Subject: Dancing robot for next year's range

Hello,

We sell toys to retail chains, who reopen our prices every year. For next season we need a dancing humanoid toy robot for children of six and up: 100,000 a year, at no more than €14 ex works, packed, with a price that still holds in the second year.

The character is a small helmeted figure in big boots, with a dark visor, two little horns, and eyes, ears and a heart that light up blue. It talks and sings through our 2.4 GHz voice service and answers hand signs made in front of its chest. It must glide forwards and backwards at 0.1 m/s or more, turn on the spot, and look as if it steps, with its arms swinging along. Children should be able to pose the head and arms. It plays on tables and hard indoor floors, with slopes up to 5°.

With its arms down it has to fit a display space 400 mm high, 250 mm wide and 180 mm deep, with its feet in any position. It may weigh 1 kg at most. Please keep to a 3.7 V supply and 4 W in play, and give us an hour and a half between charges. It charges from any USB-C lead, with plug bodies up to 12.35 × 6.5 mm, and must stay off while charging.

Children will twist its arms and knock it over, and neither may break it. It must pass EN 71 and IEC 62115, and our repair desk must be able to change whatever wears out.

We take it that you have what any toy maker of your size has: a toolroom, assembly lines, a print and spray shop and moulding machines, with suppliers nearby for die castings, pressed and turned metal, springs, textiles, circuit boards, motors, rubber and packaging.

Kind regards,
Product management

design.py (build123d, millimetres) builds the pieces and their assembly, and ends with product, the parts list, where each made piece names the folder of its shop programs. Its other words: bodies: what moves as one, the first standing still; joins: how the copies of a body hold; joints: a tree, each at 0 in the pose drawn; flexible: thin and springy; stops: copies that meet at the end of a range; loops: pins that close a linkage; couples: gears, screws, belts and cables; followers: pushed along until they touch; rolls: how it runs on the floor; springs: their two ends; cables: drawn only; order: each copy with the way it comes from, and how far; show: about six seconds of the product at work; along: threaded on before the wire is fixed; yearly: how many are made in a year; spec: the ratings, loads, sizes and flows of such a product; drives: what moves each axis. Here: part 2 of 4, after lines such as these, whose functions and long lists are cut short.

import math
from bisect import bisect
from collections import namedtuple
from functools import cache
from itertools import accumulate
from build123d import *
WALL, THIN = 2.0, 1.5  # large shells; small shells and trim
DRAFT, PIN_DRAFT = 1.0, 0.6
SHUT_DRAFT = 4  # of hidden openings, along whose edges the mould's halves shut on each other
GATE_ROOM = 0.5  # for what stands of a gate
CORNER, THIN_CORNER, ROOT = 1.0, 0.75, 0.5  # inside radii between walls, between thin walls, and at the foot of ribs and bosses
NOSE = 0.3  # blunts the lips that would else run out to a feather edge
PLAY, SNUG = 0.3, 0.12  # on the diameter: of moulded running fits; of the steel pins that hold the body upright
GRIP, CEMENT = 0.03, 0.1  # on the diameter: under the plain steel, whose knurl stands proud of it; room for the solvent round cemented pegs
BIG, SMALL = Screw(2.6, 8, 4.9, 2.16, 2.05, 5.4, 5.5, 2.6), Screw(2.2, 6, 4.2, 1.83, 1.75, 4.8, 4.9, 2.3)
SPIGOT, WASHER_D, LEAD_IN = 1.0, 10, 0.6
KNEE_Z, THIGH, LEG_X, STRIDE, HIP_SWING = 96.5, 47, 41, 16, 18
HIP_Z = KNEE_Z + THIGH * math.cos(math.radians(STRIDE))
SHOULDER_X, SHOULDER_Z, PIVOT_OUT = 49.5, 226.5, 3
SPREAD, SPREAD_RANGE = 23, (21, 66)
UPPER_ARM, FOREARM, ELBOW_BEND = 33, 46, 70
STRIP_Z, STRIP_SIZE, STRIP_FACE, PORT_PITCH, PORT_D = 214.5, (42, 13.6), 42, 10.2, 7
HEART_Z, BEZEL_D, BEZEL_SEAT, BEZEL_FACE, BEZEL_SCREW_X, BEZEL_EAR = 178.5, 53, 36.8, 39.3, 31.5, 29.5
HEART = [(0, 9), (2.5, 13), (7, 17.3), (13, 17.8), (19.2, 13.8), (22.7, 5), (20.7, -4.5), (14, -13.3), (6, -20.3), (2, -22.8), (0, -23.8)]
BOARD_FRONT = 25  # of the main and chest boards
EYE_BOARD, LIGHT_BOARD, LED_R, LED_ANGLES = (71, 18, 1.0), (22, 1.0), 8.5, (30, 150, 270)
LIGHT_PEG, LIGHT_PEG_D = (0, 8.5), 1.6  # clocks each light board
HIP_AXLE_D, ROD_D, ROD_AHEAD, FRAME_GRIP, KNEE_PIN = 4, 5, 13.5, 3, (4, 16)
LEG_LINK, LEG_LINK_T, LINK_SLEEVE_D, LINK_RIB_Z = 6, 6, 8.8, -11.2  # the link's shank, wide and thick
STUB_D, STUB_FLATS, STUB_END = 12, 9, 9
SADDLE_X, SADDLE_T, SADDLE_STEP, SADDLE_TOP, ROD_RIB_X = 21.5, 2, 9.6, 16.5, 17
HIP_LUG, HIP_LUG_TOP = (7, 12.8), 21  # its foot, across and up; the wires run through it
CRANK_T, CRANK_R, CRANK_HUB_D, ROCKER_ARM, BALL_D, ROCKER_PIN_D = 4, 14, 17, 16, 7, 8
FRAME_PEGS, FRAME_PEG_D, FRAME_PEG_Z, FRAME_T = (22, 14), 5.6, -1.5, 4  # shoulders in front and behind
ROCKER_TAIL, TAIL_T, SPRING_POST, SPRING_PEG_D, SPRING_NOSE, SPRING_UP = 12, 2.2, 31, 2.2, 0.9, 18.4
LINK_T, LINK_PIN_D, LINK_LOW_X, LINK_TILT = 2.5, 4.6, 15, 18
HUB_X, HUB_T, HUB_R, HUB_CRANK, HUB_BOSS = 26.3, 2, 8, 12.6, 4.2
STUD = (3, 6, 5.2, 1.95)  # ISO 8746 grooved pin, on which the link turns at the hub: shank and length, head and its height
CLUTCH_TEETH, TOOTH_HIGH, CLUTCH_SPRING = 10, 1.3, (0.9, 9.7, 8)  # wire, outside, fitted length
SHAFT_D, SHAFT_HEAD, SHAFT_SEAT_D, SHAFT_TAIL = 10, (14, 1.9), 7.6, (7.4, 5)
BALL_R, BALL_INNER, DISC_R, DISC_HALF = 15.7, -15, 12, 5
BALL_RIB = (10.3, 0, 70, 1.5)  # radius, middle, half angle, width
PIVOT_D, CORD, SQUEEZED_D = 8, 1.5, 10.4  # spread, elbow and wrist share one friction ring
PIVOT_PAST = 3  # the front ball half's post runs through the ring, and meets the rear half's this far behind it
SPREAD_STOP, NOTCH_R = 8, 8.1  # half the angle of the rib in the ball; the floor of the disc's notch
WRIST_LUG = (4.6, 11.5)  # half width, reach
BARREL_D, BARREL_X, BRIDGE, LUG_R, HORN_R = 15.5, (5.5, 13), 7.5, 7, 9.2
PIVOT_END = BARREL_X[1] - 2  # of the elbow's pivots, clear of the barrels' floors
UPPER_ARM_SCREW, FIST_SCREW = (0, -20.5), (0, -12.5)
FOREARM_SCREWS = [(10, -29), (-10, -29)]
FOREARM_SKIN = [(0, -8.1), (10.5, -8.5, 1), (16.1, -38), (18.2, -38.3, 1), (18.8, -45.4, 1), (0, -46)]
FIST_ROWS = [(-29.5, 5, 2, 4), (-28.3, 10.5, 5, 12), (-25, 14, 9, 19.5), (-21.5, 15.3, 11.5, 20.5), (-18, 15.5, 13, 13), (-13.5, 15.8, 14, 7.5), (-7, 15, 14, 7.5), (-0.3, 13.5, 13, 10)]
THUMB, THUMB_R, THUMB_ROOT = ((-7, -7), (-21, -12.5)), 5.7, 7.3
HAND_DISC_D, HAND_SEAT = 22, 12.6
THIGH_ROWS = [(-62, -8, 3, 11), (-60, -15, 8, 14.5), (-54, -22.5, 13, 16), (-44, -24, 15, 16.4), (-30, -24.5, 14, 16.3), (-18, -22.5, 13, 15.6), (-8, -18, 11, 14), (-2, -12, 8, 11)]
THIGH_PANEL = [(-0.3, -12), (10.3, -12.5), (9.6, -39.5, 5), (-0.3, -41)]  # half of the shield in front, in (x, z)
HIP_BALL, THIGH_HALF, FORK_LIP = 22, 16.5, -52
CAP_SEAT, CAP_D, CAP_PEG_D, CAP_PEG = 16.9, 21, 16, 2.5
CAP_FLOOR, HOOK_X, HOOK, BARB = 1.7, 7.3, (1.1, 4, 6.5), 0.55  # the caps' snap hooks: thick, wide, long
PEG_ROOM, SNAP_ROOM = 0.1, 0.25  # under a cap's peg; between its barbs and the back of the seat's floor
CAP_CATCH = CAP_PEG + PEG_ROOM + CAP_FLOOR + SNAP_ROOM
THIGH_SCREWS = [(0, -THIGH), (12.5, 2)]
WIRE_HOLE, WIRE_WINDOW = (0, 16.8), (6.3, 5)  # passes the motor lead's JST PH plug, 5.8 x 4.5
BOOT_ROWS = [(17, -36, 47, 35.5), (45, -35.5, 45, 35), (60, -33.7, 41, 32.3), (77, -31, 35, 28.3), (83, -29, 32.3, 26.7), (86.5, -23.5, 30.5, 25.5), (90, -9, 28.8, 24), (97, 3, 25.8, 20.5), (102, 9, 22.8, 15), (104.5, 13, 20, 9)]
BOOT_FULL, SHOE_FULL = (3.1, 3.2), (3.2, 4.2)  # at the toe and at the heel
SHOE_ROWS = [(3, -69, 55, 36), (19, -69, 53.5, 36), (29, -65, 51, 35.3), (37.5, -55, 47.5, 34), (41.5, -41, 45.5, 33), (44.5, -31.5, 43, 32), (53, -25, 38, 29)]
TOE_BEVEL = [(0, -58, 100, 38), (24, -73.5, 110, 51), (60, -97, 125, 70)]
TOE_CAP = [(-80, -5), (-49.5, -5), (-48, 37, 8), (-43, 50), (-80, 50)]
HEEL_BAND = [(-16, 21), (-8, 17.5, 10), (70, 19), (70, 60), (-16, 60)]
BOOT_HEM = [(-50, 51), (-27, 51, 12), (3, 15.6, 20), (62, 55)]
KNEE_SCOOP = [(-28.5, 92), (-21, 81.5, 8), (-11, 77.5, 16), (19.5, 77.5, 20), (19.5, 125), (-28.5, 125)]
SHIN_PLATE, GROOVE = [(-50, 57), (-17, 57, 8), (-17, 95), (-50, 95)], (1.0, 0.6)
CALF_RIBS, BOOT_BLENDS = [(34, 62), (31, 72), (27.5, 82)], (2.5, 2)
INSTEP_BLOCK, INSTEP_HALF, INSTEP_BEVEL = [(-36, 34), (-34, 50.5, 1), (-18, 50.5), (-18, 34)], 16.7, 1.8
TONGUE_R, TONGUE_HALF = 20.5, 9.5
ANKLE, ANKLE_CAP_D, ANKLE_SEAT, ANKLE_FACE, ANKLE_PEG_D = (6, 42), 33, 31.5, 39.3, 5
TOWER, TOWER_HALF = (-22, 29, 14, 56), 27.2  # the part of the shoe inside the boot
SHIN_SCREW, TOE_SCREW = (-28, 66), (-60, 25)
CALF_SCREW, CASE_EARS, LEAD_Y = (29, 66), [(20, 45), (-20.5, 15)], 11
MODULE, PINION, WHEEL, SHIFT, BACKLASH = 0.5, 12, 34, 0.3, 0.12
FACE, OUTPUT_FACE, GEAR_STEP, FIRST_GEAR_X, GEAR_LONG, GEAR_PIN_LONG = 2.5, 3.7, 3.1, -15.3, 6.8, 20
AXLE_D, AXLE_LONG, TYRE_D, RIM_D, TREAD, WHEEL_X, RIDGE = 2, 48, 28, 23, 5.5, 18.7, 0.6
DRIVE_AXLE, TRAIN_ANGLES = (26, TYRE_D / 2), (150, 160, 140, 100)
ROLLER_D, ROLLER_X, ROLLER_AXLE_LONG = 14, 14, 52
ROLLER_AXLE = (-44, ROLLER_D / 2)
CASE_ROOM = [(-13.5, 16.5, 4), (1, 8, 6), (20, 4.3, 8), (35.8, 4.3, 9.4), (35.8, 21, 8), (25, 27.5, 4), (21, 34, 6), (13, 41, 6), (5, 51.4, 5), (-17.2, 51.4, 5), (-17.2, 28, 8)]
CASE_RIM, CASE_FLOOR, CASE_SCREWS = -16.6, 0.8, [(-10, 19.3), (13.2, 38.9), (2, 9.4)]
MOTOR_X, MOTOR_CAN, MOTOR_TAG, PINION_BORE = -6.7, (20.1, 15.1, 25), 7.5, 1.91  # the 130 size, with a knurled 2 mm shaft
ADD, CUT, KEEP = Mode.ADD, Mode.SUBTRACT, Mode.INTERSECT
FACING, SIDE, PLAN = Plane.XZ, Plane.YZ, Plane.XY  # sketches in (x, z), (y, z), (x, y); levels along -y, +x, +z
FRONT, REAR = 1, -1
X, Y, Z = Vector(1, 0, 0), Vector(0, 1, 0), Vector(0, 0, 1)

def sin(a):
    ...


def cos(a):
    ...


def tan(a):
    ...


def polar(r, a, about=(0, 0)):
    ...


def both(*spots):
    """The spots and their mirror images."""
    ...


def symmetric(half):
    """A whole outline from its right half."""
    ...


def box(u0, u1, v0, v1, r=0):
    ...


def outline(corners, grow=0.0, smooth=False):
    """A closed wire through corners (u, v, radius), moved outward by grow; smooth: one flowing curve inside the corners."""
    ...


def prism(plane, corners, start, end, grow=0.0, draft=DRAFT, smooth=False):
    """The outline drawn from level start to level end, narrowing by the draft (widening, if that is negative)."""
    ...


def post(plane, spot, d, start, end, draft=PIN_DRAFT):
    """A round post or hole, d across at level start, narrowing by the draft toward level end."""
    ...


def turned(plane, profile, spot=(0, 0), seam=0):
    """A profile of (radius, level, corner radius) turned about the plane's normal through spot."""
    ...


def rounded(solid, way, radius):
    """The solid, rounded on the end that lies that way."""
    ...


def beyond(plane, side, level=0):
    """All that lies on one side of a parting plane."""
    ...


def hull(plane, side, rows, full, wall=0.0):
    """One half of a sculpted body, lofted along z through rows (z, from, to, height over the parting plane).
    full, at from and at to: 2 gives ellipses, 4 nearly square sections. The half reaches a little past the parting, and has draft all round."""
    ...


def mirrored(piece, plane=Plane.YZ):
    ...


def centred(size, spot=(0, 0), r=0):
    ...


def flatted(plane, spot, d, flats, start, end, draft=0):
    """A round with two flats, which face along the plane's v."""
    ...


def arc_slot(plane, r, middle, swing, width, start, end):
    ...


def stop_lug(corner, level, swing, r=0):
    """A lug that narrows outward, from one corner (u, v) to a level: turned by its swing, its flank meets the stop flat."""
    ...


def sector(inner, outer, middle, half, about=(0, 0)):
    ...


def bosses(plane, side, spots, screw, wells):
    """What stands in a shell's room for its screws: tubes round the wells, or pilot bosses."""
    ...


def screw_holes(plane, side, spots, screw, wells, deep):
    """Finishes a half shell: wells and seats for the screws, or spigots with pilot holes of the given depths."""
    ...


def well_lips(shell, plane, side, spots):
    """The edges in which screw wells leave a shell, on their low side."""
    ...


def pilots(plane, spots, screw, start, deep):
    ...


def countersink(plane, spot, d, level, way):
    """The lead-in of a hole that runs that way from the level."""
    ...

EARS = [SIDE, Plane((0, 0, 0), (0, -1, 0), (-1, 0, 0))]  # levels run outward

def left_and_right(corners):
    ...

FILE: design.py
def make_sensor_strip():
    """About its middle port on the chest board; ribs keep the emitters' light from the receiver."""
    shape, deep, crown = centred(STRIP_SIZE, r=6.7), STRIP_FACE - BOARD_FRONT, 90
    face = lambda wall: Solid.make_sphere(crown - wall, Plane((0, -crown * sin(13), deep - crown * cos(13)), (0, 0, -1), (0, 1, 0)))
    with BuildPart() as strip:
        add(prism(PLAN, shape, 0, deep + 3, grow=0.1, draft=PIN_DRAFT) & face(0))
        add(prism(PLAN, centred((STRIP_SIZE[0] + 8, 4)), 0, THIN, draft=0))
        with BuildPart(mode=CUT):
            add(prism(PLAN, shape, -1, deep + 3, grow=-1.3, draft=PIN_DRAFT) & face(THIN))
            add([prism(PLAN, centred((1, 20), spot), -2, deep + 3, draft=-PIN_DRAFT) for spot in both((PORT_PITCH / 2, 0))], mode=CUT)
        add([post(PLAN, (k * PORT_PITCH, 0), PORT_D, deep - 5, deep + 3, -PIN_DRAFT) for k in (-1, 0, 1)], mode=CUT)
        chamfer([edge for wire in strip.faces().filter_by(GeomType.SPHERE).sort_by(SortBy.AREA)[-1].wires() for edge in wire.edges()], 0.6)  # bevels round the rim and the ports
    return strip.part


def make_heart_bezel():
    """About the middle of its seat; z points out of the chest."""
    r, face, ear = BEZEL_D / 2, BEZEL_FACE - BEZEL_SEAT, BEZEL_EAR - BEZEL_SEAT
    with BuildPart() as bezel:
        add(turned(PLAN, [(2.6, -THIN), (4, -THIN), (4, face - THIN), (r - 1.7, face - THIN), (r - 1.7, -THIN), (r + THIN, -THIN), (r + THIN, 0), (r - 0.15, 0), (r - 0.2, face), (2.68, face)]))
        add(prism(PLAN, symmetric(HEART), face - 0.5, face + 2.4, grow=1.7, smooth=True) - prism(PLAN, symmetric(HEART), face - 1, face + 3, grow=0.15, draft=-DRAFT, smooth=True))
        add(post(PLAN, (0, HEART[-1][1] - GATE_ROOM + 1.7), 3, face, face + 3, -DRAFT), mode=CUT)  # takes the lens's gate at the heart's point
        add(post(PLAN, LIGHT_PEG, LIGHT_PEG_D, -THIN - LIGHT_BOARD[1], face - 1, -DRAFT))
        for s in (1, -1):
            add(prism(PLAN, centred((8.6, 6.8), (s * (r + 4), 0)), -0.5, ear - THIN, draft=SHUT_DRAFT) - prism(PLAN, centred((10, 9), (s * (r + 6.8), 0)), ear, 1, draft=-DRAFT))  # screw ears
        with BuildSketch(PLAN.offset(ear - 2)):
            with Locations(*both((BEZEL_SCREW_X, 0))):
                Circle(SMALL.d / 2 + 0.1)
            with Locations(*(polar(LED_R, angle) for angle in LED_ANGLES)):
                Circle(3.2)  # windows for the LEDs
        extrude(amount=13, mode=CUT)
    return bezel.part


def make_heart_lens():
    """About the bezel's face."""
    def pillow(rows, wall):
        rounder = lambda x, v, size: size * (1 + (1 - size) ** 2 * (20 / math.hypot(x, v) - 1))  # the notch fades toward the crown
        return Solid.make_loft([PLAN.offset(z) * outline([(x * rounder(x, v, size), v * rounder(x, v, size)) for x, v in symmetric(HEART)], -wall * size, smooth=True) for z, size in rows])

    peg = BEZEL_FACE - BEZEL_SEAT + THIN - 0.2
    with BuildPart() as lens:
        add(pillow([(0, 1), (2.2, 0.98), (4, 0.92), (5.3, 0.82), (6.2, 0.68), (6.8, 0.53), (7.15, 0.37), (7.33, 0.21), (7.38, 0.1)], 0))
        add(pillow([(-1, 1), (1.6, 0.98), (3, 0.92), (4.1, 0.82), (4.8, 0.68), (5.3, 0.53), (5.7, 0.3)], 1.5), mode=CUT)
        add(post(PLAN, (0, 0), SMALL.boss, -peg, 6.2, -PIN_DRAFT))
        add(pilots(PLAN, [(0, 0)], SMALL, -peg, peg + 5.5), mode=CUT)
    return lens.part


# ---------------------------------------------------------------- hip frame, rocker, arm links and clutches
ROCKER_HALF, ROCKER_T = STUB_END + CRANK_T / 2, 4.5
STUD_HEAD = HUB_BOSS + LINK_T + 0.4
LINK_HIGH_X = HUB_X - HUB_BOSS - 0.2 - LINK_T
CLUTCH_MID = HUB_T + TOOTH_HIGH / 2  # from the hub's back
SHAFT_LONG = CLUTCH_MID + TOOTH_HIGH / 2 + HUB_T + CLUTCH_SPRING[2]
SHAFT_NECK = SHOULDER_X + BALL_INNER + 1.9 - HUB_X


def crank_pin(swing):
    return polar(CRANK_R, LINK_TILT + swing, (0, HIP_Z))


def hub_pin(swing):
    return polar(HUB_CRANK, 180 + LINK_TILT + swing, (0, SHOULDER_Z))


LINK_LONG = math.dist(crank_pin(0), hub_pin(0))


def hub_swing(swing):
    """How far the link turns the shoulder hub for this swing of the hip."""
    y, z = crank_pin(swing)
    reach = math.hypot(y, SHOULDER_Z - z)
    return math.degrees(math.atan2(z - SHOULDER_Z, y) - math.acos((reach**2 + HUB_CRANK**2 - LINK_LONG**2) / (2 * reach * HUB_CRANK))) + 180 - LINK_TILT


def make_hip_frame():
    """About the middle of the hip axle. Its pegs stand in the torso's halves."""
    seat, (front, rear), post_foot, pin = ROCKER_ARM - ROCKER_T / 2, FRAME_PEGS, SPRING_UP - 2.4, ROCKER_PIN_D / 2
    with BuildPart() as frame:
        with BuildSketch(SIDE):
            with BuildLine():
                Polyline((rear, -6), (rear, 4), (6.5, seat - 0.5), (-6.5, seat - 0.5), (-11, 9), (-SPRING_POST + 4, 9), (-SPRING_POST + 2.2, post_foot), (-SPRING_POST - 2.2, post_foot), (-SPRING_POST - 2.2, 5), (-front, 4), (-front, -6), close=True)
            make_face()
        extrude(amount=FRAME_T / 2, both=True)
        for s in (1, -1):
            add([post(SIDE, (0, 0), HIP_AXLE_D + 5, 0, s * (STUB_END - 0.2), DRAFT), post(SIDE, (-ROD_AHEAD, 0), ROD_D + 4, 0, s * (STUB_END - 0.5), DRAFT), prism(SIDE, box(-ROD_AHEAD, 0, -1.5, 1.5), 0, s * 8)])
        add([post(FACING, (0, FRAME_PEG_Z), FRAME_PEG_D, front - 3, front + 5, PIN_DRAFT), post(FACING, (0, FRAME_PEG_Z), FRAME_PEG_D, 3 - rear, -rear - 6, PIN_DRAFT)])
        add(turned(PLAN, [(0, seat - 5), (1.6, seat - 5), (pin + 1.5, seat - 1.5), (pin + 1.5, seat), (pin, seat), (pin, seat + ROCKER_T + PLAY), (0, seat + ROCKER_T + PLAY)], seam=90))
        add(spring_peg((0, -SPRING_POST), post_foot - 1, -1))
        add([turned(SIDE, [(0, -10), (r + 0.35, -10), (r + 0.25, -FRAME_GRIP - 0.5), (r, -FRAME_GRIP), (r, FRAME_GRIP), (r + 0.25, FRAME_GRIP + 0.5), (r + 0.35, 10), (0, 10)], (y, 0)) for y, r in ((0, (HIP_AXLE_D - GRIP) / 2), (-ROD_AHEAD, (ROD_D - GRIP) / 2))], mode=CUT)  # straight seats for the knurls; the torso's saddles carry the ends
        add(rocker_pilot(), mode=CUT)
    return frame.part


def rocker_pilot():
    return pilots(PLAN, [(0, 0)], SMALL, ROCKER_ARM + ROCKER_T / 2 + PLAY, -8)


def spring_peg(spot, foot, away, level=SPRING_UP, taper=0):
    """Its nose points away from the spring, and keeps the hook on. Its flanks close in by the taper."""
    r, (x, y), chin = SPRING_PEG_D / 2, spot, level + 1.2
    half = lambda z: r + (level - z) * tan(taper)
    plan = lambda z, back: [(x - half(z), y - away * r, half(chin) - 0.1), (x + half(z), y - away * r, half(chin) - 0.1), (x + half(z), y + away * back), (x - half(z), y + away * back)]
    return Solid.make_loft([PLAN.offset(z) * outline(plan(z, r)) for z in (foot, chin)], ruled=True) + prism(PLAN, plan(chin, r + SPRING_NOSE), chin, chin + 1.2, draft=0)


def make_rocker():
    end, under, peg = ROCKER_HALF + 3.2, -ROCKER_T / 2, SPRING_PEG_D / 2
    with BuildPart() as rocker:
        add(prism(PLAN, symmetric([(7, 8.3, 4), (end, 6.4, 1), (end, -6.4, 1), (7, -8.3, 4)]), under, -under, draft=PIN_DRAFT))
        with BuildSketch(PLAN.offset(under)):
            with Locations((0, -ROCKER_TAIL + 2.5)):
                SlotCenterToCenter(3, 7.6, rotation=90)
        extrude(amount=TAIL_T)
        add([post(PLAN, (0, 0), ROCKER_PIN_D + PLAY, under, 3, -PIN_DRAFT)], mode=CUT)
        add([prism(PLAN, centred((2 * BALL_D, BALL_D + PLAY), spot, BALL_D / 2), under, 3, draft=-PIN_DRAFT) for spot in both((ROCKER_HALF + BALL_D / 2 - PLAY / 2, 0))], mode=CUT)
        add(prism(PLAN, box(-peg - 0.9, peg + 0.9, peg - ROCKER_TAIL, peg + SPRING_NOSE + 0.9 - ROCKER_TAIL), under + TAIL_T + 0.1, under - 1, draft=0), mode=CUT)  # lets the mould reach the nose
        add(spring_peg((0, -ROCKER_TAIL), under + 1, 1, SPRING_UP - ROCKER_ARM, SHUT_DRAFT))
    return rocker.part


def make_hip_crank_left():
    """About the hip axis, keyed on the thigh's stub: a ball for the rocker, a pin for the arm link."""
    pin, out, hub_end = polar(CRANK_R, LINK_TILT), STUB_END + CRANK_T, STUB_END + 8.5
    with BuildPart() as crank:
        with BuildSketch(SIDE.offset(STUB_END)):
            Circle(CRANK_HUB_D / 2)
            Polygon(*symmetric([(5, 6), (2.3, ROCKER_ARM - 2.8), (2.3, ROCKER_ARM)]), align=None)
            SlotCenterPoint((pin[0] / 2, pin[1] / 2), pin, 7)
        extrude(amount=CRANK_T)
        add(Solid.make_sphere(BALL_D / 2, Plane((ROCKER_HALF, 0, ROCKER_ARM), (0, 0, -1), (1, 0, 0))))
        add([post(SIDE, (0, 0), CRANK_HUB_D - 0.2, out, hub_end, DRAFT), post(SIDE, pin, 6.6, out, LINK_LOW_X - 0.1, DRAFT), post(SIDE, pin, LINK_PIN_D, out, LINK_LOW_X + LINK_T + 0.2, 0)])
        add([flatted(SIDE, (0, 0), STUB_D + 0.2, STUB_FLATS + 0.2, hub_end + 0.5, STUB_END - 1, PIN_DRAFT), *pilots(SIDE, [pin], SMALL, LINK_LOW_X + LINK_T + 0.2, -9.5)], mode=CUT)
        add(flatted(SIDE, (0, 0), STUB_D + 0.4 + 2 * LEAD_IN, STUB_FLATS + 0.4 + 2 * LEAD_IN, hub_end + 0.1, hub_end - LEAD_IN - 0.3, 45), mode=CUT)
        add(post(SIDE, (0, ROCKER_ARM), 3, ROCKER_HALF + BALL_D, ROCKER_HALF + 0.5, 2), mode=CUT)  # cores the ball
    return crank.part


def make_hip_crank_right():
    return mirrored(make_hip_crank_left())


def make_arm_link():
    """From its lower eye along z, joggled outward to the hub."""
    step = LINK_HIGH_X - LINK_LOW_X
    with BuildPart() as link:
        with BuildSketch(SIDE.offset(-1)):
            with Locations((0, LINK_LONG / 2)):
                Rectangle(5, LINK_LONG)
            with Locations((0, 0), (0, LINK_LONG)):
                Circle(4)
            Circle(LINK_PIN_D / 2 + 0.1, mode=CUT)
            with Locations((0, LINK_LONG)):
                Circle(STUD[0] / 2 + 0.1, mode=CUT)
        extrude(amount=step + LINK_T + 2)
        add(prism(FACING, [(0, -6), (LINK_T, -6), (LINK_T, 24, 10), (step + LINK_T, 60, 10), (step + LINK_T, LINK_LONG + 6), (step, LINK_LONG + 6), (step, 60, 10), (0, 24, 10)], -6, 6, draft=0), mode=KEEP)
    return link.part


def face_teeth(level, phase):
    """A toothed disc that stands on z = 0; the ridges run to one point at level, so that two such faces fit."""
    rim = [Vector(*polar(HUB_R + 1, phase + k * 180 / CLUTCH_TEETH), level + (-1) ** k * TOOTH_HIGH / 2 * (HUB_R + 1) / HUB_R) for k in range(2 * CLUTCH_TEETH)]
    foot = [Vector(p.X, p.Y, -1) for p in rim]
    faces = [[Vector(0, 0, level), rim[k - 1], p] for k, p in enumerate(rim)] + [[rim[k - 1], foot[k - 1], foot[k], p] for k, p in enumerate(rim)] + [foot]
    return Solid(Shell([Face(Wire.make_polygon(f)) for f in faces])).fix() & post(PLAN, (0, 0), 2 * HUB_R, 0, 5, 0)


def make_shoulder_hub():
    """About its back; z points into the torso, the crank along x. The link's stud is pressed to the floor of the crank's boss."""
    with BuildPart() as hub:
        add(face_teeth(CLUTCH_MID, 0))
        with BuildSketch():
            SlotCenterPoint((HUB_CRANK / 2, 0), (HUB_CRANK, 0), 7)
        extrude(amount=HUB_T - 0.1)
        add(post(PLAN, (HUB_CRANK, 0), 6.6, 0, HUB_BOSS, DRAFT))
        add([post(PLAN, (0, 0), SHAFT_SEAT_D + PLAY, -1, 5, 0), post(PLAN, (HUB_CRANK, 0), STUD[0] - GRIP, STUD_HEAD - STUD[1], HUB_BOSS + 1, 0)], mode=CUT)
    return hub.part


def make_clutch_ring():
    with BuildPart() as ring:
        add(face_teeth(CLUTCH_MID, 180 / CLUTCH_TEETH))
        add([flatted(PLAN, (0, 0), SHAFT_TAIL[0] + 0.2, SHAFT_TAIL[1] + 0.2, -1, 5), post(PLAN, (0, 0), SHAFT_SEAT_D + 2 * PLAY, HUB_T, 5, 0)], mode=CUT)
    return ring.part


def make_shoulder_shaft():
    """About the shoulder for the hub; its square head lies in the ball."""
    side, thick = SHAFT_HEAD
    with BuildPart() as shaft:
        add(prism(PLAN, centred((side, side), r=1.5), -SHAFT_NECK - thick, -SHAFT_NECK, draft=0))
        add([post(PLAN, (0, 0), SHAFT_D, -SHAFT_NECK, 0), post(PLAN, (0, 0), SHAFT_SEAT_D, 0, CLUTCH_MID, 0), flatted(PLAN, (0, 0), *SHAFT_TAIL, 0, SHAFT_LONG, PIN_DRAFT)])
        add([post(PLAN, (0, 0), 6, -SHAFT_NECK - 3, -1.5, DRAFT), *pilots(PLAN, [(0, 0)], SMALL, SHAFT_LONG, -SHAFT_LONG - 3)], mode=CUT)
    return shaft.part


# ---------------------------------------------------------------- arms
def ball_half(side):
    """The left shoulder, about its centre."""
    r, pivot, rear, cheek = BALL_R, (PIVOT_OUT, 0), side == REAR, DISC_HALF + 0.25
    head = BALL_INNER + 1.9 + SHAFT_HEAD[1]
    skin = lambda up: turned(SIDE, [(0, BALL_INNER - 0.3), (12 + up, BALL_INNER + 0.1), (r + up, -5, 14 + up), (r + up, 15.2 + up, 14.5 + up), (0, 15.3 + up)], seam=90)
    with BuildPart() as half:
        add(skin(0))
        add(arc_slot(FACING, *BALL_RIB, cheek * side, 20 * side) & skin(0.45))  # the curved rib on each cheek
        add(prism(FACING, [(-5, 13), (6.5, 11.5), (6, r + 0.9, 0.6), (-3, r + 1.1, 0.6)], 0, 2.6 * side, draft=8))  # the fin on top
        add(prism(FACING, [(-6, 10.5), (4.5, 10.5), (4, r - 0.3, 0.6), (-4.5, r - 0.3, 0.6)], 0, 6.4 * side, draft=8))  # and the ridge beside it
        with BuildPart(mode=CUT):
            add(turned(SIDE, [(0, BALL_INNER + 1.3), (10.9, BALL_INNER + 1.75), (r - 1.6, -4.7, 12.4), (r - 1.6, 13.6, 12.9), (0, 13.7)], seam=90))
            add([prism(FACING, corners, -side, 20 * side, draft=-PIN_DRAFT) for corners in (box(head + 0.1, head + 1.4, -15, 15), *(box(BALL_INNER, head + 1, s * (SHAFT_HEAD[0] / 2 + 0.15), s * 15) for s in (1, -1)))], mode=CUT)
            add([post(FACING, pivot, 11, cheek * side, 20 * side, -DRAFT)], mode=CUT)
            add(prism(FACING, sector(NOTCH_R + 0.4, 18, 90 + sum(SPREAD_RANGE) / 2, SPREAD_STOP, pivot), -side, 20 * side, draft=-PIN_DRAFT), mode=CUT)  # stops the spread both ways
        add(beyond(FACING, side), mode=KEEP)
        add([prism(FACING, [(-1.8, -20), (25, -20), (25, 12.4), (4, 12.4), (-1.8, 0)], -side, cheek * side), post(SIDE, (0, 0), SHAFT_D + 0.2, BALL_INNER - 1, BALL_INNER + 2.5, 0)], mode=CUT)
        if rear:
            add(post(FACING, pivot, PIVOT_D, -PIVOT_PAST, -cheek - 1, -PIN_DRAFT))
        else:
            add([post(FACING, pivot, PIVOT_D, -1.2, cheek + 1, -PIN_DRAFT), post(FACING, pivot, PIVOT_D, -1.2, -PIVOT_PAST, 18)])  # its nose leads into the ring
        screw_holes(FACING.offset(-PIVOT_PAST), side, [pivot], SMALL, rear, (13,))
    return half.part


@cache
def make_ball_left_front():
    return ball_half(FRONT)


@cache
def make_ball_left_rear():
    return ball_half(REAR)


def make_ball_right_front():
    return mirrored(make_ball_left_front())


def make_ball_right_rear():
    return mirrored(make_ball_left_rear())


HORN_ANGLE = ELBOW_BEND + math.degrees(math.acos(BRIDGE / HORN_R))  # of the lug's stops, from the upper arm
HORN_TIPS = (HORN_R * sin(HORN_ANGLE), HORN_R * cos(HORN_ANGLE))


def upper_arm_half(side):
    """About the spread pivot, hanging along -z: disc, arm and the elbow's fork."""
    rear, bridge, (inner, outer), r = side == REAR, BRIDGE - UPPER_ARM, BARREL_X, BARREL_D / 2
    half_notch = (SPREAD_RANGE[1] - SPREAD_RANGE[0]) / 2 + SPREAD_STOP
    neck = lambda wide, high, corner, foot: prism(PLAN, symmetric([(wide + tan(3), side), (wide - high * tan(3), -high * side, corner)]), -8, foot, draft=0) & prism(FACING, box(-9, 9, foot, 0), -side, 6 * side)
    notch = [polar(NOTCH_R, 90), *(polar(reach, 90 + k * half_notch) for reach, k in ((NOTCH_R, -1), (16, -1), (16, 1), (NOTCH_R, 1)))]
    with BuildPart() as half:
        add([post(FACING, (0, 0), 2 * DISC_R, 0, DISC_HALF * side, 3), neck(6.3, DISC_HALF - 0.1, 3.4, -18)])
        add(turned(PLAN, [(0, -15.7), (7.4, -16, 1.2), (7.7, bridge + 3.3), (10, bridge + 3, 0.6), (10, bridge), (0, bridge - 0.2)]))
        for way in EARS:
            add(turned(way, [(0, inner - 0.2), (r, inner + 0.1), (r, outer - 0.45, 0.5), (r - 1.4, outer - 0.35), (r - 1.5, outer + 0.15), (1.5, outer + 0.3), (0, outer + 0.3)], (0, -UPPER_ARM), 90))
        add([prism(FACING, corners, 0, 5.2 * side) for corners in left_and_right(box(inner + 0.2, 8.4, -UPPER_ARM, bridge + 1))])
        if rear:
            with BuildPart():  # stops the straight elbow
                add(prism(FACING, box(-6, 6, HORN_TIPS[1] - UPPER_ARM, bridge + 1), 1, -LUG_R - 1.8))
                add(prism(FACING, box(-4, 4, -UPPER_ARM - 9, 0), -LUG_R - 2, 2, draft=-SHUT_DRAFT), mode=KEEP)
                add(prism(FACING, box(-7, 7, -UPPER_ARM - 9, bridge - 0.45), -LUG_R - 0.3, 2, draft=-DRAFT), mode=CUT)
        add(beyond(FACING, side), mode=KEEP)
        with BuildPart(mode=CUT):
            add(post(FACING, (0, 0), 2 * (DISC_R - 1.4), -side, (DISC_HALF - 1.4) * side, 3))
            add(neck(4.9, DISC_HALF - 1.5, 2, -15.2))
            add([post(FACING, (0, 0), SQUEEZED_D + 2.4, -2 * side, 6 * side, -DRAFT), prism(FACING, notch, -2 * side, 6 * side, grow=2, draft=-DRAFT)], mode=CUT)
        add([prism(FACING, corners, -side, 3 * side, draft=3) for corners in left_and_right(box(4, 6, bridge + 1.5, -17.5))], mode=CUT)
        add([post(FACING, (0, 0), SQUEEZED_D, -side, 1.1 * side, 0), post(FACING, (0, 0), PIVOT_D + PLAY, -side, 6 * side, -PIN_DRAFT)], mode=CUT)
        for way in EARS:
            add(turned(way, [(0, inner - 1), (PIVOT_D / 2 + 0.15, inner - 1), (PIVOT_D / 2 + 0.15, inner + 1.6), (SQUEEZED_D / 2, inner + 1.7), (SQUEEZED_D / 2, outer - 1.7), (1.5, outer - 1.3), (0, outer - 1.3)], (0, -UPPER_ARM), 90), mode=CUT)
        add(prism(FACING, notch, -side, 6 * side, grow=0.01, draft=-PIN_DRAFT), mode=CUT)
        screw_holes(FACING, side, [UPPER_ARM_SCREW], SMALL, rear, (5.8,))
    return half.part


def make_upper_arm_front():
    return upper_arm_half(FRONT)


def make_upper_arm_rear():
    return upper_arm_half(REAR)


def forearm_half(side):
    """About the elbow; side 1 is the outer half."""
    inner, lug, (y, z) = side < 0, BARREL_X[0] - 0.4, HORN_TIPS
    gate_flat = box(-4, 4, LUG_R - GATE_ROOM, LUG_R + 1)  # on the lug's crown, inside the fork
    with BuildPart() as half:
        add(turned(PLAN, FOREARM_SKIN, seam=90))
        add([post(SIDE, (0, 0), 2 * LUG_R, 0, lug * side), prism(SIDE, symmetric([(y, z), (y - 0.6, -10)]), 0, (lug - 0.05) * side, draft=PIN_DRAFT)])
        add(prism(SIDE, gate_flat, 0, (lug + 1) * side, draft=-PIN_DRAFT), mode=CUT)
        add(turned(EARS[inner], [(0, 1), (PIVOT_D / 2 + 0.08, 1), (PIVOT_D / 2 - 0.04, PIVOT_END - 0.6), (PIVOT_D / 2 - 0.6, PIVOT_END), (0, PIVOT_END)]))
        with BuildPart(mode=CUT):
            add(turned(PLAN, [(0, -9.7), (9.1, -10.1), (14.9, -40.5), (16.8, -40.9), (17.1, -43.9), (0, -44.5)], seam=90))
            add([post(SIDE, (0, 0), 2 * LUG_R - 3, -side, (lug - 1.5) * side), prism(SIDE, box(-5, 5, -12, -1), -side, (lug - 1.55) * side), post(SIDE, (0, 0), PIVOT_D - 3, 0, (PIVOT_END - THIN) * side)])
            add(prism(SIDE, gate_flat, -2 * side, lug * side, grow=THIN, draft=-PIN_DRAFT), mode=CUT)
            add([prism(SIDE, box(-20, 20, 3.9 - FOREARM, 6.2 - FOREARM), -2 * side, 20 * side, draft=-PIN_DRAFT), *bosses(SIDE, side, FOREARM_SCREWS, SMALL, inner)], mode=CUT)
            if not inner:
                add([prism(SIDE, centred((4, 3), (1.3 * y, z)), -2, 20, draft=-PIN_DRAFT) for y, z in FOREARM_SCREWS], mode=CUT)  # tie the bosses to the wall
                add([prism(SIDE, corners, WRIST_LUG[0], 20, draft=-PIN_DRAFT) for corners in left_and_right(box(8, WRIST_LUG[1], -FOREARM, 5 - FOREARM))], mode=CUT)  # wrist stops
        add(beyond(SIDE, side), mode=KEEP)
        add([post(PLAN, (0, 0), 10 + PLAY, -FOREARM - 1, 2.5 - FOREARM, 0), post(PLAN, (0, 0), SQUEEZED_D, 3 - FOREARM, 7 - FOREARM, 0)], mode=CUT)
        screw_holes(SIDE, side, FOREARM_SCREWS, SMALL, inner, (7, 7))
    return half.part


def make_forearm_outer():
    return forearm_half(1)


def make_forearm_inner():
    return forearm_half(-1)


def thumb(side, wall=0.0):
    ((y, z), tip), r = THUMB, THUMB_R - wall
    end = math.dist(*THUMB) + r
    return turned(Plane((0, y, z), (1, 0, 0), (0, tip[0] - y, tip[1] - z)), [(0, -wall / 2), (r - 0.6, -wall / 2), (THUMB_ROOT - wall, 5.5, 5 - wall), (r - 0.1, 13.5, 12 + wall), (r, end, r - 0.4), (0, end)], seam=90 + 90 * side)


def fist_half(side):
    """The left fist, about the wrist; side 1 is the back of the hand."""
    palm = side < 0
    rows = [(z, -half, half, fingers if palm else back) for z, half, back, fingers in FIST_ROWS]
    with BuildPart() as half:
        add(hull(SIDE, side, rows, (2.5, 2.5)))
        add(thumb(side))
        add(turned(PLAN, [(0, -1.5), (5, -1.5), (5, 1.6), (7, 1.8), (7, 3.4), (PIVOT_D / 2, 3.6), (PIVOT_D / 2, 6.6), (0, 7)], seam=90 + 90 * side))
        if palm:
            add(prism(SIDE, box(-WRIST_LUG[0], WRIST_LUG[0], 2.1, 3.35), -4.5, -WRIST_LUG[1], draft=PIN_DRAFT))  # stop lug
        else:
            add(post(SIDE, FIST_SCREW, HAND_DISC_D + 1, 7, HAND_SEAT, 4))
            add(post(SIDE, FIST_SCREW, HAND_DISC_D + 4, HAND_SEAT, 20, 0), mode=CUT)
        with BuildPart(mode=CUT):
            add(hull(SIDE, side, rows, (2.5, 2.5), THIN))
            add(thumb(side, THIN))
            add(bosses(SIDE, side, [FIST_SCREW], SMALL, palm), mode=CUT)
            if not palm:
                add(beyond(SIDE, 1, HAND_SEAT - THIN), mode=CUT)
                add(post(SIDE, FIST_SCREW, ANKLE_PEG_D + 2.6, HAND_SEAT - 4.4, 14, -DRAFT), mode=CUT)
        add(beyond(SIDE, side), mode=KEEP)
        add(post(PLAN, (0, 0), 5, -4, 8, 0), mode=CUT)
        screw_holes(SIDE, side, [FIST_SCREW], SMALL, palm, (7.5,))
        if not palm:
            add(post(SIDE, FIST_SCREW, ANKLE_PEG_D, HAND_SEAT - 3, 14, 0), mode=CUT)
    return half.part


@cache
def make_fist_left_back():
    return fist_half(1)


@cache
def make_fist_left_palm():
    return fist_half(-1)


def make_fist_right_back():
    return mirrored(make_fist_left_back())


def make_fist_right_palm():
    return mirrored(make_fist_left_palm())


def make_hand_disc():
    r, peg = HAND_DISC_D / 2, (ANKLE_PEG_D - CEMENT) / 2
    with BuildPart() as disc:
        add(turned(PLAN, [(0, 2.5), (4.5, 2.4, 20), (r - 2.6, 1.9), (r - 2.2, 1.5), (r - 1.7, 1.5), (r - 1.4, 1.8), (r, 1.5, 0.5), (r, 0), (peg, 0), (peg, -2.3), (peg - 0.4, -2.7), (1.3, -2.7), (1.2, 0.6), (0, 0.6)]))
    return disc.part


# ---------------------------------------------------------------- legs
# Each half is built on the +x side, as the left leg's outer or the right leg's inner one.
KNEE = (0, -THIGH)


@cache
def thigh_hull(wall=0.0):
    return hull(SIDE, 1, THIGH_ROWS, (3, 3), wall)


@cache
def ribbed_thigh():
    with BuildPart() as body:
        add(thigh_hull())
        add(prism(FACING, THIGH_PANEL, 10, 32, draft=0) & thigh_hull(-0.5))
        with BuildPart():
            add([prism(SIDE, centred((10, 1.3), (-24, -22 - 3.2 * k)), -0.2, 7.5, draft=PIN_DRAFT) for k in range(5)])
            add([prism(SIDE, centred((7.5, 1.2), (-11, -22 - 2.8 * k)), 10, 20, draft=0) for k in range(6)])
            add(thigh_hull(-0.9), mode=KEEP)
    return body.part


def hip_ball(corner, wall=0.0):
    return turned(SIDE, [(0, -2 - wall), (HIP_BALL - wall, -2 - wall), (HIP_BALL - wall - 0.4, THIGH_HALF - wall, corner - wall), (0, THIGH_HALF - wall)], seam=90)

def thigh_half(inner):
    corner, caps = (5, [KNEE]) if inner else (12, [KNEE, (0, 0)])
    floor, fork, stub = CAP_SEAT - CAP_PEG - PEG_ROOM, TONGUE_HALF + 0.4, LEG_X - STUB_END
    lug = stop_lug(HIP_LUG, HIP_LUG_TOP, HIP_SWING, 0.8)
    with BuildPart() as half:
        add(ribbed_thigh())
        add([hip_ball(corner), *(post(SIDE, spot, CAP_D + 0.4, 11, CAP_SEAT, 2) for spot in caps)])
        add(prism(SIDE, [(12, -15), (19.5, -29, 0.8), (12, -31)], 0, 8, draft=4))  # the spur behind the knee
        with BuildPart(mode=CUT):
            add(thigh_hull(WALL))
            add(hip_ball(corner, WALL))
            add([post(SIDE, spot, CAP_PEG_D + 3, floor - CAP_FLOOR, 20, -DRAFT) for spot in caps], mode=CUT)
            if inner:
                add(prism(SIDE, lug, 11.5, 20, grow=-0.2, draft=-DRAFT), mode=CUT)
            add([post(SIDE, (0, 0), HIP_AXLE_D + 3.4, -5, 20, -PIN_DRAFT), *bosses(SIDE, 1, THIGH_SCREWS[1:], BIG, inner)], mode=CUT)
            add(prism(SIDE, centred((16, 1.2), (-ROD_AHEAD - 2.5, LINK_RIB_Z)), LEG_LINK_T / 2 + PLAY, 20, draft=-PIN_DRAFT), mode=CUT)  # guides the link from the side
        add(beyond(SIDE, 1), mode=KEEP)
        add([post(SIDE, KNEE, 2 * TONGUE_R + 2, -1, fork, SHUT_DRAFT), prism(SIDE, box(-30, 30, -70, FORK_LIP), -1, fork + 0.05)], mode=CUT)
        add(post(SIDE, KNEE, CAP_PEG_D + 1.4, fork - 1, floor - CAP_FLOOR), mode=CUT)  # a flat ledge for the cap's hooks
        add(post(SIDE, KNEE, BIG.well + 2.7, 0, floor - 1, -PIN_DRAFT))  # the knee's pivot
        add([post(SIDE, spot, CAP_PEG_D, floor, 20, -PIN_DRAFT) for spot in caps], mode=CUT)
        add([prism(SIDE, box(y + s * (HOOK_X - 2.1), y + s * (HOOK_X + 0.1), z - HOOK[1] / 2 - 0.3, z + HOOK[1] / 2 + 0.3), floor - CAP_FLOOR - 0.5, floor + 0.5, draft=-PIN_DRAFT) for y, z in caps for s in (1, -1)], mode=CUT)  # windows for the hooks
        if inner:
            add([post(SIDE, (0, 0), STUB_D + 0.16, THIGH_HALF - 1, stub), prism(SIDE, lug, 12, LEG_X - SADDLE_X + 0.5, grow=0.06, draft=PIN_DRAFT)])
            add([prism(SIDE, box(-8, 8, s * STUB_FLATS / 2, s * 8), stub - 9, stub + 1, draft=-PIN_DRAFT) for s in (1, -1)], mode=CUT)  # flats for the crank
            add([arc_slot(SIDE, ROD_AHEAD, 180, HIP_SWING + 1.5, LINK_SLEEVE_D + 0.4, 11, 18), prism(SIDE, centred(WIRE_WINDOW, WIRE_HOLE, 0.6), 10, 22, draft=-PIN_DRAFT)], mode=CUT)
        add(post(SIDE, (0, 0), HIP_AXLE_D + SNUG, (stub if inner else floor) + 0.5, -1, -PIN_DRAFT), mode=CUT)
        add(countersink(SIDE, (0, 0), HIP_AXLE_D + 0.3, stub, -1) if inner else countersink(SIDE, (0, 0), HIP_AXLE_D + 0.4, 0, 1), mode=CUT)
        screw_holes(SIDE, 1, THIGH_SCREWS, BIG, inner, (12, 12))
    return half.part


@cache
def make_thigh_left_outer():
    return thigh_half(False)


@cache
def make_thigh_right_inner():
    return thigh_half(True)


def make_thigh_right_outer():
    return mirrored(make_thigh_left_outer())


def make_thigh_left_inner():
    return mirrored(make_thigh_right_inner())


def make_leg_link():
    """With the thigh, it makes the parallelogram that keeps the sole flat. Its sleeve rides in the thigh's slot and funnels the anchor rod in"""
    half, eye, mouth = LEG_LINK_T / 2, (ROD_D + SNUG) / 2, THIGH_HALF
    with BuildPart() as link:
        for s in (1, -1):
            add([prism(SIDE, centred((LEG_LINK, THIGH), (0, -THIGH / 2)), 0, s * half), *(post(SIDE, spot, d + 4.4, 0, s * half, DRAFT) for spot, d in (((0, 0), ROD_D), (KNEE, KNEE_PIN[0])))])
            add(prism(SIDE, box(1.6 - LEG_LINK / 2, LEG_LINK / 2 - 1.6, 4.6 - THIGH, -5.2, 1), s * 1.1, s * (half + 1), draft=-DRAFT), mode=CUT)  # an H section
        add(post(SIDE, (0, 0), LINK_SLEEVE_D, half, mouth, DRAFT))
        add([turned(SIDE, [(0, -half - 1), (eye, -half - 1), (eye, half), (eye + 0.15, mouth - 2.5), (eye + 1.1, mouth + 0.1), (0, mouth + 0.1)]), post(SIDE, KNEE, KNEE_PIN[0] + SNUG, -half - 1, half + 1, 0)], mode=CUT)
    return link.part


def hook_stem(s):
    thick, wide, long = HOOK
    return prism(PLAN, box(s * (HOOK_X - thick - 0.05), s * (HOOK_X + BARB + 0.05), -wide / 2, wide / 2), 0.4, -long, draft=PIN_DRAFT)


def make_joint_cap():
    """Two square hooks snap behind the floor of its seat, so that no child pulls it off; for a repair it is levered out and renewed."""
    r, peg, catch = CAP_D / 2, (CAP_PEG_D - PLAY) / 2, -CAP_CATCH
    hook = [(5, 1), (HOOK_X, 1), (HOOK_X, catch), (HOOK_X + BARB + 0.1, catch), (HOOK_X + BARB + 0.1, catch - 0.5), (HOOK_X - 0.05, -HOOK[2] - 0.1), (5, -HOOK[2] - 0.1)]
    with BuildPart() as cap:
        add(turned(PLAN, [(0, 2.4), (3.5, 2.2, 8), (6.4, 1.3), (7.4, 2.9, 0.4), (r - 0.4, 2.9, 0.9), (r, 0), (peg, 0), (peg, 0.4 - CAP_PEG), (peg - 0.4, -CAP_PEG), (peg - 1.3, -CAP_PEG), (peg - 1.4, 0), (3.3, 0.9, 8), (0, 1.1)]))
        add(prism(PLAN, centred((CAP_D, HOOK[1] + 2.6)), 0, -CAP_PEG - 1, draft=0), mode=CUT)
        add([hook_stem(s) & prism(FACING, side, -5, 5, draft=0) for s, side in zip((1, -1), left_and_right(hook))])
    return cap.part


def make_ankle_cap():
    r, high, peg = ANKLE_CAP_D / 2, ANKLE_FACE - ANKLE_SEAT, (ANKLE_PEG_D - CEMENT) / 2
    with BuildPart() as cap:
        add(turned(PLAN, [(0, high - 0.9), (6, high - 1.2, 30), (12, high - 2.6), (12.9, high, 0.5), (r - 1.9, high, 0.6), (r - 0.1, high - 4.4), (r, 0), (r - THIN, 0), (r - 1.6, high - 4.6), (r - 2.5, high - 2.6), (12.4, high - 4.2), (6, high - 2.7, 20), (peg + 0.1, high - 2.5), (peg, 0), (peg, -3.6), (peg - 0.4, -4), (1.3, -4), (1.15, high - 2.4), (0, high - 2.4)]))
    return cap.part


def hem(below, grow, start=-4):
    """All that lies below, or above, the line where boot and shoe meet."""
    far = -10 if below else 90
    return prism(SIDE, [*BOOT_HEM, (BOOT_HEM[-1][0], far), (BOOT_HEM[0][0], far)], start, 45, grow=grow, draft=-PIN_DRAFT)


def groove(panel, rows, full):
    """The line round a panel of boot or shoe."""
    wide, deep = GROOVE
    return prism(SIDE, panel, -1.4, 45, grow=wide, draft=-PIN_DRAFT) - prism(SIDE, panel, -1.6, 46, draft=PIN_DRAFT) - hull(SIDE, 1, rows, full, deep)


@cache
def boot_skin():
    knee = (0, KNEE_Z)
    with BuildPart() as skin:
        add(hull(SIDE, 1, BOOT_ROWS, BOOT_FULL))
        for cut, blend in zip((prism(SIDE, KNEE_SCOOP, -4, 45, draft=-DRAFT), hem(True, 0)), BOOT_BLENDS):
            add(cut, mode=CUT)
            fillet([edge for edge in skin.edges(Select.NEW) if edge.center().X > 0 and edge.center().Z < BOOT_ROWS[-1][0] - 1], blend)
        add([hull(SIDE, 1, BOOT_ROWS, BOOT_FULL, -0.9) & prism(SIDE, box(y, 55, z - 2.2, z + 2.2, 1.2), -0.3, 45) for y, z in CALF_RIBS])
        add(groove(SHIN_PLATE, BOOT_ROWS, BOOT_FULL), mode=CUT)
        add(post(SIDE, ANKLE, ANKLE_CAP_D + 2 * GATE_ROOM, ANKLE_SEAT, 45, -3), mode=CUT)  # a gap round the cap, wherever its gate comes to lie
        add([post(SIDE, knee, 2 * TONGUE_R + 0.3, -0.5, TONGUE_HALF, 2), prism(SIDE, box(-12, 20.5, 76, KNEE_Z - 4), -0.6, TONGUE_HALF - 0.05)])
    return skin.part


@cache
def boot_room():
    knee = (0, KNEE_Z)
    with BuildPart() as room:
        add(hull(SIDE, 1, BOOT_ROWS, BOOT_FULL, WALL))
        for cut in (hem(True, WALL), prism(SIDE, KNEE_SCOOP, -4, 45, grow=WALL + 0.6, draft=-DRAFT)):
            add(cut, mode=CUT)
            fillet([edge for edge in room.edges(Select.NEW) if edge.center().X > 0 and edge.center().Z < KNEE_Z + 4], CORNER)
        add(post(SIDE, ANKLE, ANKLE_CAP_D + 2 * (GATE_ROOM + WALL), ANKLE_SEAT - WALL, 45, -DRAFT), mode=CUT)
        add([rounded(post(SIDE, knee, 2 * (TONGUE_R - 1.6), -2, TONGUE_HALF - 1.8, 2), X, THIN_CORNER), prism(SIDE, [(-10.3, 72), (21, 72), (21, KNEE_Z - 9), (18.6, KNEE_Z - 9), (18.6, KNEE_Z - 5), (-10.3, KNEE_Z - 5)], -2.1, TONGUE_HALF - 1.85)])
        add([post(SIDE, knee, BIG.well + 6, 3, 12, -DRAFT), post(SIDE, (-ROD_AHEAD, KNEE_Z), KNEE_PIN[0] + 3.4, LEG_LINK_T / 2 + 0.2, 12, -DRAFT)], mode=CUT)
    return room.part


def boot_half(inner):
    spots = [SHIN_SCREW, CALF_SCREW]
    with BuildPart() as half:
        add(boot_skin())
        with BuildPart(mode=CUT):
            add(boot_room())
            add(bosses(SIDE, 1, spots, BIG, inner), mode=CUT)
        add(beyond(SIDE, 1), mode=KEEP)
        add(prism(SIDE, box(*TOWER, 6), TOWER_HALF + 0.3, -1, grow=0.4, draft=-SHUT_DRAFT), mode=CUT)
        add(prism(SIDE, box(-22, 10, KNEE_Z + 3.8, KNEE_Z + 25), -1, LEG_LINK_T / 2 + 0.4), mode=CUT)  # for the link and the wires
        add(post(SIDE, ANKLE, ANKLE_PEG_D + 3, TOWER_HALF - 2, ANKLE_SEAT - 1, -DRAFT))  # holds the shoe
        add([post(SIDE, ANKLE, ANKLE_PEG_D, 20, 35, 0), post(SIDE, (0, KNEE_Z), BIG.well + 2.94, 2, 12, -PIN_DRAFT), post(SIDE, (-ROD_AHEAD, KNEE_Z), KNEE_PIN[0] + 0.04, 1, KNEE_PIN[1] / 2 + 0.2, 0)], mode=CUT)
        add(post(SIDE, ANKLE, ANKLE_PEG_D + 0.3, ANKLE_SEAT - 3, 20, -PIN_DRAFT), mode=CUT)
        screw_holes(SIDE, 1, spots, BIG, inner, (15, 18))
        if inner:
            fillet(well_lips(half, SIDE, 1, [SHIN_SCREW]), NOSE)
    return half.part


@cache
def make_boot_left_outer():
    return boot_half(False)


@cache
def make_boot_right_inner():
    return boot_half(True)


def make_boot_right_outer():
    return mirrored(make_boot_left_outer())


def make_boot_left_inner():
    return mirrored(make_boot_right_inner())


@cache
def shoe_skin():
    tower = prism(SIDE, box(*TOWER, 6), -5, TOWER_HALF, grow=0.08)
    with BuildPart() as skin:
        add(hull(SIDE, 1, SHOE_ROWS, SHOE_FULL))
        add(groove(TOE_CAP, SHOE_ROWS, SHOE_FULL) & beyond(PLAN, 1, SHOE_ROWS[0][0] + WALL), mode=CUT)  # it keeps off the sole
        add(prism(SIDE, HEEL_BAND, -0.3, 45, draft=-PIN_DRAFT) - hull(SIDE, 1, SHOE_ROWS, SHOE_FULL, 0.5), mode=CUT)
        add(hull(SIDE, 1, TOE_BEVEL, (2.7, 3), 0.1), mode=KEEP)
        add([prism(SIDE, INSTEP_BLOCK, INSTEP_HALF, -0.6, grow=-0.18, draft=-PIN_DRAFT), prism(SIDE, INSTEP_BLOCK, INSTEP_HALF, INSTEP_HALF + INSTEP_BEVEL, grow=-0.18, draft=45)])
        with BuildPart(mode=CUT) as over:
            add(hem(False, 0.1))
            add(tower, mode=CUT)
            fillet([edge for edge in over.edges(Select.NEW) if edge.center().X > 0], ROOT)
        add(tower)
    return skin.part


@cache
def shoe_room():
    with BuildPart() as room:
        add(hull(SIDE, 1, SHOE_ROWS, SHOE_FULL, WALL))
        add(hull(SIDE, 1, TOE_BEVEL, (2.7, 3), WALL + 0.4), mode=KEEP)
        fillet([edge for edge in room.edges() if edge.center().X > 0 and edge.center().Z < SHOE_ROWS[0][0] + 2 * WALL], CORNER)  # round the sole
        add(hem(False, WALL + 0.1), mode=CUT)
        fillet([edge for edge in room.edges(Select.NEW) if edge.center().X > 0], CORNER)
        add(prism(SIDE, INSTEP_BLOCK, -2.1, INSTEP_HALF - WALL, grow=-1.9, draft=PIN_DRAFT) - hem(False, WALL + 0.1))
        add(rounded(prism(SIDE, box(*TOWER, 6), -2, TOWER_HALF - WALL, grow=-1.8), X, CORNER))
        add(post(SIDE, ROLLER_AXLE, 5, ROLLER_X + TREAD + 0.3, 45, -DRAFT), mode=CUT)
    return room.part


def shoe_half(inner):
    """The gear case's ears lie between the bosses of the two halves."""
    spots = [TOE_SCREW, *CASE_EARS]
    with BuildPart() as half:
        add(shoe_skin())
        with BuildPart(mode=CUT) as room:
            add(shoe_room())
            add(bosses(SIDE, 1, CASE_EARS, BIG, inner), mode=CUT)
            if inner:
                fillet(room.edges(Select.NEW).filter_by(lambda edge: edge.center().X > 1), ROOT)
            add(bosses(SIDE, 1, [TOE_SCREW], BIG, inner), mode=CUT)
            if inner:
                add(prism(SIDE, [polar(r, a, TOE_SCREW) for r, a in ((3.3, 70), (10, 136), (10, 174), (3.3, 240))], -3, 30, draft=-PIN_DRAFT), mode=CUT)  # ties the toe's well to the wall
            else:
                add([prism(SIDE, centred((1.2, 9), ear), CASE_FLOOR + 0.1, 45, draft=-PIN_DRAFT) for ear in CASE_EARS], mode=CUT)
        add(beyond(SIDE, 1), mode=KEEP)
        if inner:
            add([post(SIDE, ear, 10, -1, CASE_FLOOR + 0.1, 0) for ear in CASE_EARS], mode=CUT)
        add([prism(SIDE, box(DRIVE_AXLE[0] - ahead, DRIVE_AXLE[0] + 12.4, -2, 6), deep, -1, grow=-0.4, draft=-SHUT_DRAFT) for ahead, deep in ((20, WHEEL_X - 0.2), (12.4, WHEEL_X + TREAD + 0.8))], mode=CUT)  # too close round the tyres for a finger
        add(prism(SIDE, centred((ROLLER_D + 1.6, 8), (ROLLER_AXLE[0], 2.5)), ROLLER_X + TREAD + 0.25, -1, draft=-SHUT_DRAFT), mode=CUT)
        add([post(SIDE, ROLLER_AXLE, AXLE_D + 0.15, ROLLER_AXLE_LONG / 2 + 0.6, 15, -PIN_DRAFT), post(SIDE, ANKLE, ANKLE_PEG_D + 3.3, 22, 30, 0), prism(SIDE, centred((2.6, 4), (LEAD_Y, TOWER[3] - 1)), -1, 1.6)], mode=CUT)
        screw_holes(SIDE, 1, spots, BIG, inner, (16, 20, 20))
        if inner:
            fillet(well_lips(half, SIDE, 1, [TOE_SCREW]), NOSE)
    return half.part


@cache
def make_shoe_left_outer():
    return shoe_half(False)


@cache
def make_shoe_right_inner():
    return shoe_half(True)


def make_shoe_right_outer():
    return mirrored(make_shoe_left_outer())


def make_shoe_left_inner():
    return mirrored(make_shoe_right_inner())


# ---------------------------------------------------------------- wheel drive
CENTRES = MODULE * (PINION + WHEEL) / 2
TRAIN = [*accumulate(TRAIN_ANGLES, lambda spot, angle: polar(CENTRES, angle, spot), initial=DRIVE_AXLE)][::-1]  # motor, three pins, axle
GEAR_X = [FIRST_GEAR_X + k * GEAR_STEP for k in range(4)]
GEAR_PIN_X = CASE_RIM - 0.6
OUTPUT_LONG = 4.6
WEB_SUNK, OUTPUT_WEB_SUNK = 0.9, 1.9  # the gates lie in these recesses


def gear_turns():
    """The angle at which each gear stands, so that its teeth lie in the gaps of the one before."""
    turns = [0]
    for angle in reversed(TRAIN_ANGLES):
        turns.append(angle + 180 / WHEEL - (turns[-1] - angle - 180) * PINION / WHEEL)
    return turns


def gear_face(teeth, shift):
    """Involute teeth at 20 degrees, the first along x."""
    pitch = MODULE * teeth / 2
    base, root, tip = pitch * cos(20), pitch + MODULE * (shift - 1.25), pitch + MODULE * (shift + 0.95)
    involute = lambda r: math.degrees(math.tan(a := math.acos(min(base / r, 1))) - a)
    half = lambda r: math.degrees((MODULE * (math.pi / 2 + 2 * shift * tan(20)) - BACKLASH / 2) / (2 * pitch)) + involute(pitch) - involute(r)
    edges = []
    for k in range(teeth):
        flanks = [[polar(r, k * 360 / teeth + s * half(r)) for r in (root, (root + tip) / 2, tip)] for s in (-1, 1)]
        edges += [Edge.make_three_point_arc(*flanks[0]), Edge.make_line(flanks[0][2], flanks[1][2]), Edge.make_three_point_arc(*flanks[1][::-1]), Edge.make_line(flanks[1][0], polar(root, (k + 1) * 360 / teeth - half(root)))]
    return Face(Wire(edges))


def make_motor_pinion():
    with BuildPart() as pinion:
        extrude(gear_face(PINION, SHIFT), 4)
        add(turned(PLAN, [(0, -1), (PINION_BORE / 2, -1), (PINION_BORE / 2, 3.7), (AXLE_D / 2 + 0.3, 4.1), (0, 4.1)]), mode=CUT)
    return pinion.part


def make_compound_gear():
    with BuildPart() as gear:
        extrude(gear_face(WHEEL, -SHIFT), FACE)
        extrude(gear_face(PINION, SHIFT), GEAR_LONG)
        add([post(PLAN, (0, 0), AXLE_D + 0.12, -1, GEAR_LONG + 1, 0), turned(PLAN, [(2.4, -0.1), (6.4, -0.1), (6.2, WEB_SUNK), (2.6, WEB_SUNK)])], mode=CUT)
    return gear.part


def make_output_gear():
    with BuildPart() as gear:
        extrude(gear_face(WHEEL, -SHIFT), OUTPUT_FACE)
        add(post(PLAN, (0, 0), 4.6, 0, OUTPUT_LONG, 0))
        add([post(PLAN, (0, 0), AXLE_D - GRIP, -1, OUTPUT_LONG + 1, 0), turned(PLAN, [(2.5, -0.1), (6.4, -0.1), (6.2, OUTPUT_WEB_SUNK), (2.7, OUTPUT_WEB_SUNK)])], mode=CUT)
    return gear.part


def crush_rib(angle, end):
    """A sharp rib in the motor's pocket. Its crest runs true, where the pocket has draft, and so sets the first mesh."""
    r, point = MOTOR_CAN[0] / 2, lambda out, aside: polar(aside, angle + 90, polar(out, angle, TRAIN[0]))
    return Solid.make_loft([SIDE.offset(x) * outline([point(r + crest, 0), point(r + 0.8, half), point(r + 0.8, -half)]) for x, crest, half in ((-CASE_FLOOR, 0.55, 0.3), (1.2, -0.04, 0.8), (end + 0.3, -0.04, 2))], ruled=True)


def make_gear_case():
    motor, (across, flats, long) = TRAIN[0], MOTOR_CAN
    end, pin_end = MOTOR_X + long, GEAR_PIN_X + GEAR_PIN_LONG + 0.3
    with BuildPart() as case:
        add(prism(SIDE, CASE_ROOM, CASE_RIM, CASE_FLOOR, grow=1.2, draft=-DRAFT))
        add([flatted(SIDE, motor, across + 3.6, flats + 3.6, 0, end + THIN, PIN_DRAFT), post(SIDE, DRIVE_AXLE, 5.6, 0, WHEEL_X - 0.3), *(post(SIDE, pin, 5.6, 0, pin_end + 1.2) for pin in TRAIN[1:4])])
        fillet(case.edges(Select.NEW).filter_by_position(Axis.X, 0, CASE_FLOOR + 0.1).filter_by(Plane.YZ), THIN_CORNER)
        with BuildSketch(SIDE):
            for ear, root in zip(CASE_EARS, CASE_SCREWS[1::-1]):
                SlotCenterPoint(((ear[0] + root[0]) / 2, (ear[1] + root[1]) / 2), ear, 9)
            with Locations(*CASE_EARS):
                Circle(BIG.boss / 2 + 0.15, mode=CUT)
        extrude(amount=CASE_FLOOR, both=True)
        with BuildPart(mode=CUT):
            add(rounded(prism(SIDE, CASE_ROOM, CASE_RIM - 1, -CASE_FLOOR), X, THIN_CORNER))
            add([post(SIDE, spot, SMALL.boss, CASE_RIM - 2, 0, -PIN_DRAFT) for spot in CASE_SCREWS], mode=CUT)
            add([post(SIDE, pin, 4, x + GEAR_LONG + 0.2, 0, -PIN_DRAFT) for pin, x in zip(TRAIN[1:4], GEAR_X)] + [post(SIDE, DRIVE_AXLE, 4.6, GEAR_X[3] + OUTPUT_LONG + 0.2, 0)], mode=CUT)
        add(flatted(SIDE, motor, across + 0.4, flats + 0.4, end, MOTOR_X, -PIN_DRAFT), mode=CUT)
        add([crush_rib(angle, end) for angle in (36, 144, 216, 324)])
        add([post(SIDE, motor, 10.2, end - 1, end + 3, 0), prism(SIDE, centred((2 * MOTOR_TAG + 3, 3.4), motor, 1.4), end - 1, end + 3, draft=0)], mode=CUT)  # for the end boss, and one slot for the tags with their capacitor and wires
        add([post(SIDE, pin, AXLE_D + 0.04, CASE_RIM, pin_end, 0) for pin in TRAIN[1:4]] + [post(SIDE, DRIVE_AXLE, AXLE_D + 0.15, WHEEL_X, -5, -PIN_DRAFT)] + pilots(SIDE, CASE_SCREWS, SMALL, CASE_RIM, 14), mode=CUT)
    return case.part


def make_gear_case_lid():
    motor = TRAIN[0]
    with BuildPart() as lid:
        add(prism(SIDE, CASE_ROOM, CASE_RIM, CASE_RIM - THIN, grow=1.2))
        add([post(SIDE, spot, 4, x - 0.2, CASE_RIM - 0.5, -PIN_DRAFT) for spot, x in zip(TRAIN[1:], GEAR_X)])
        add([post(SIDE, (motor[0] + y, motor[1]), 3, MOTOR_X, CASE_RIM - 0.5, -PIN_DRAFT) for y in (-7.5, 7.5)])  # hold the motor in its pocket
        add(post(SIDE, DRIVE_AXLE, 5, CASE_RIM - 1, 0.3 - WHEEL_X, 0))
        add([post(SIDE, pin, AXLE_D + 0.03, GEAR_PIN_X - 0.1, 0, -PIN_DRAFT) for pin in TRAIN[1:4]] + [post(SIDE, DRIVE_AXLE, AXLE_D + 0.15, -WHEEL_X, 0, -PIN_DRAFT)], mode=CUT)
        add([post(SIDE, spot, SMALL.d + 0.2, -20, CASE_RIM + 1, 0) for spot in CASE_SCREWS], mode=CUT)
    return lid.part


def wheel_profile(r, rim):
    bore = (AXLE_D - GRIP) / 2
    return [(bore + 0.3, 0), (2.4, 0), (2.5, TREAD - THIN, THIN_CORNER), (r - 1.6, TREAD - THIN, THIN_CORNER), (r - THIN, 0), *rim, (bore, TREAD), (bore, 0.3)]


def ridged(r):
    """The wheel's rim, whose ridge keeps the tyre on."""
    return [(r - 0.03, 0, 0.4), (r, TREAD / 2 - 1), (r + RIDGE, TREAD / 2 - 0.4), (r + RIDGE - 0.02, TREAD / 2 + 0.4), (r, TREAD / 2 + 1), (r - 0.03, TREAD, 0.4)]


def make_wheel():
    with BuildPart() as wheel:
        add(turned(PLAN, wheel_profile(RIM_D / 2, ridged(RIM_D / 2))))
    return wheel.part
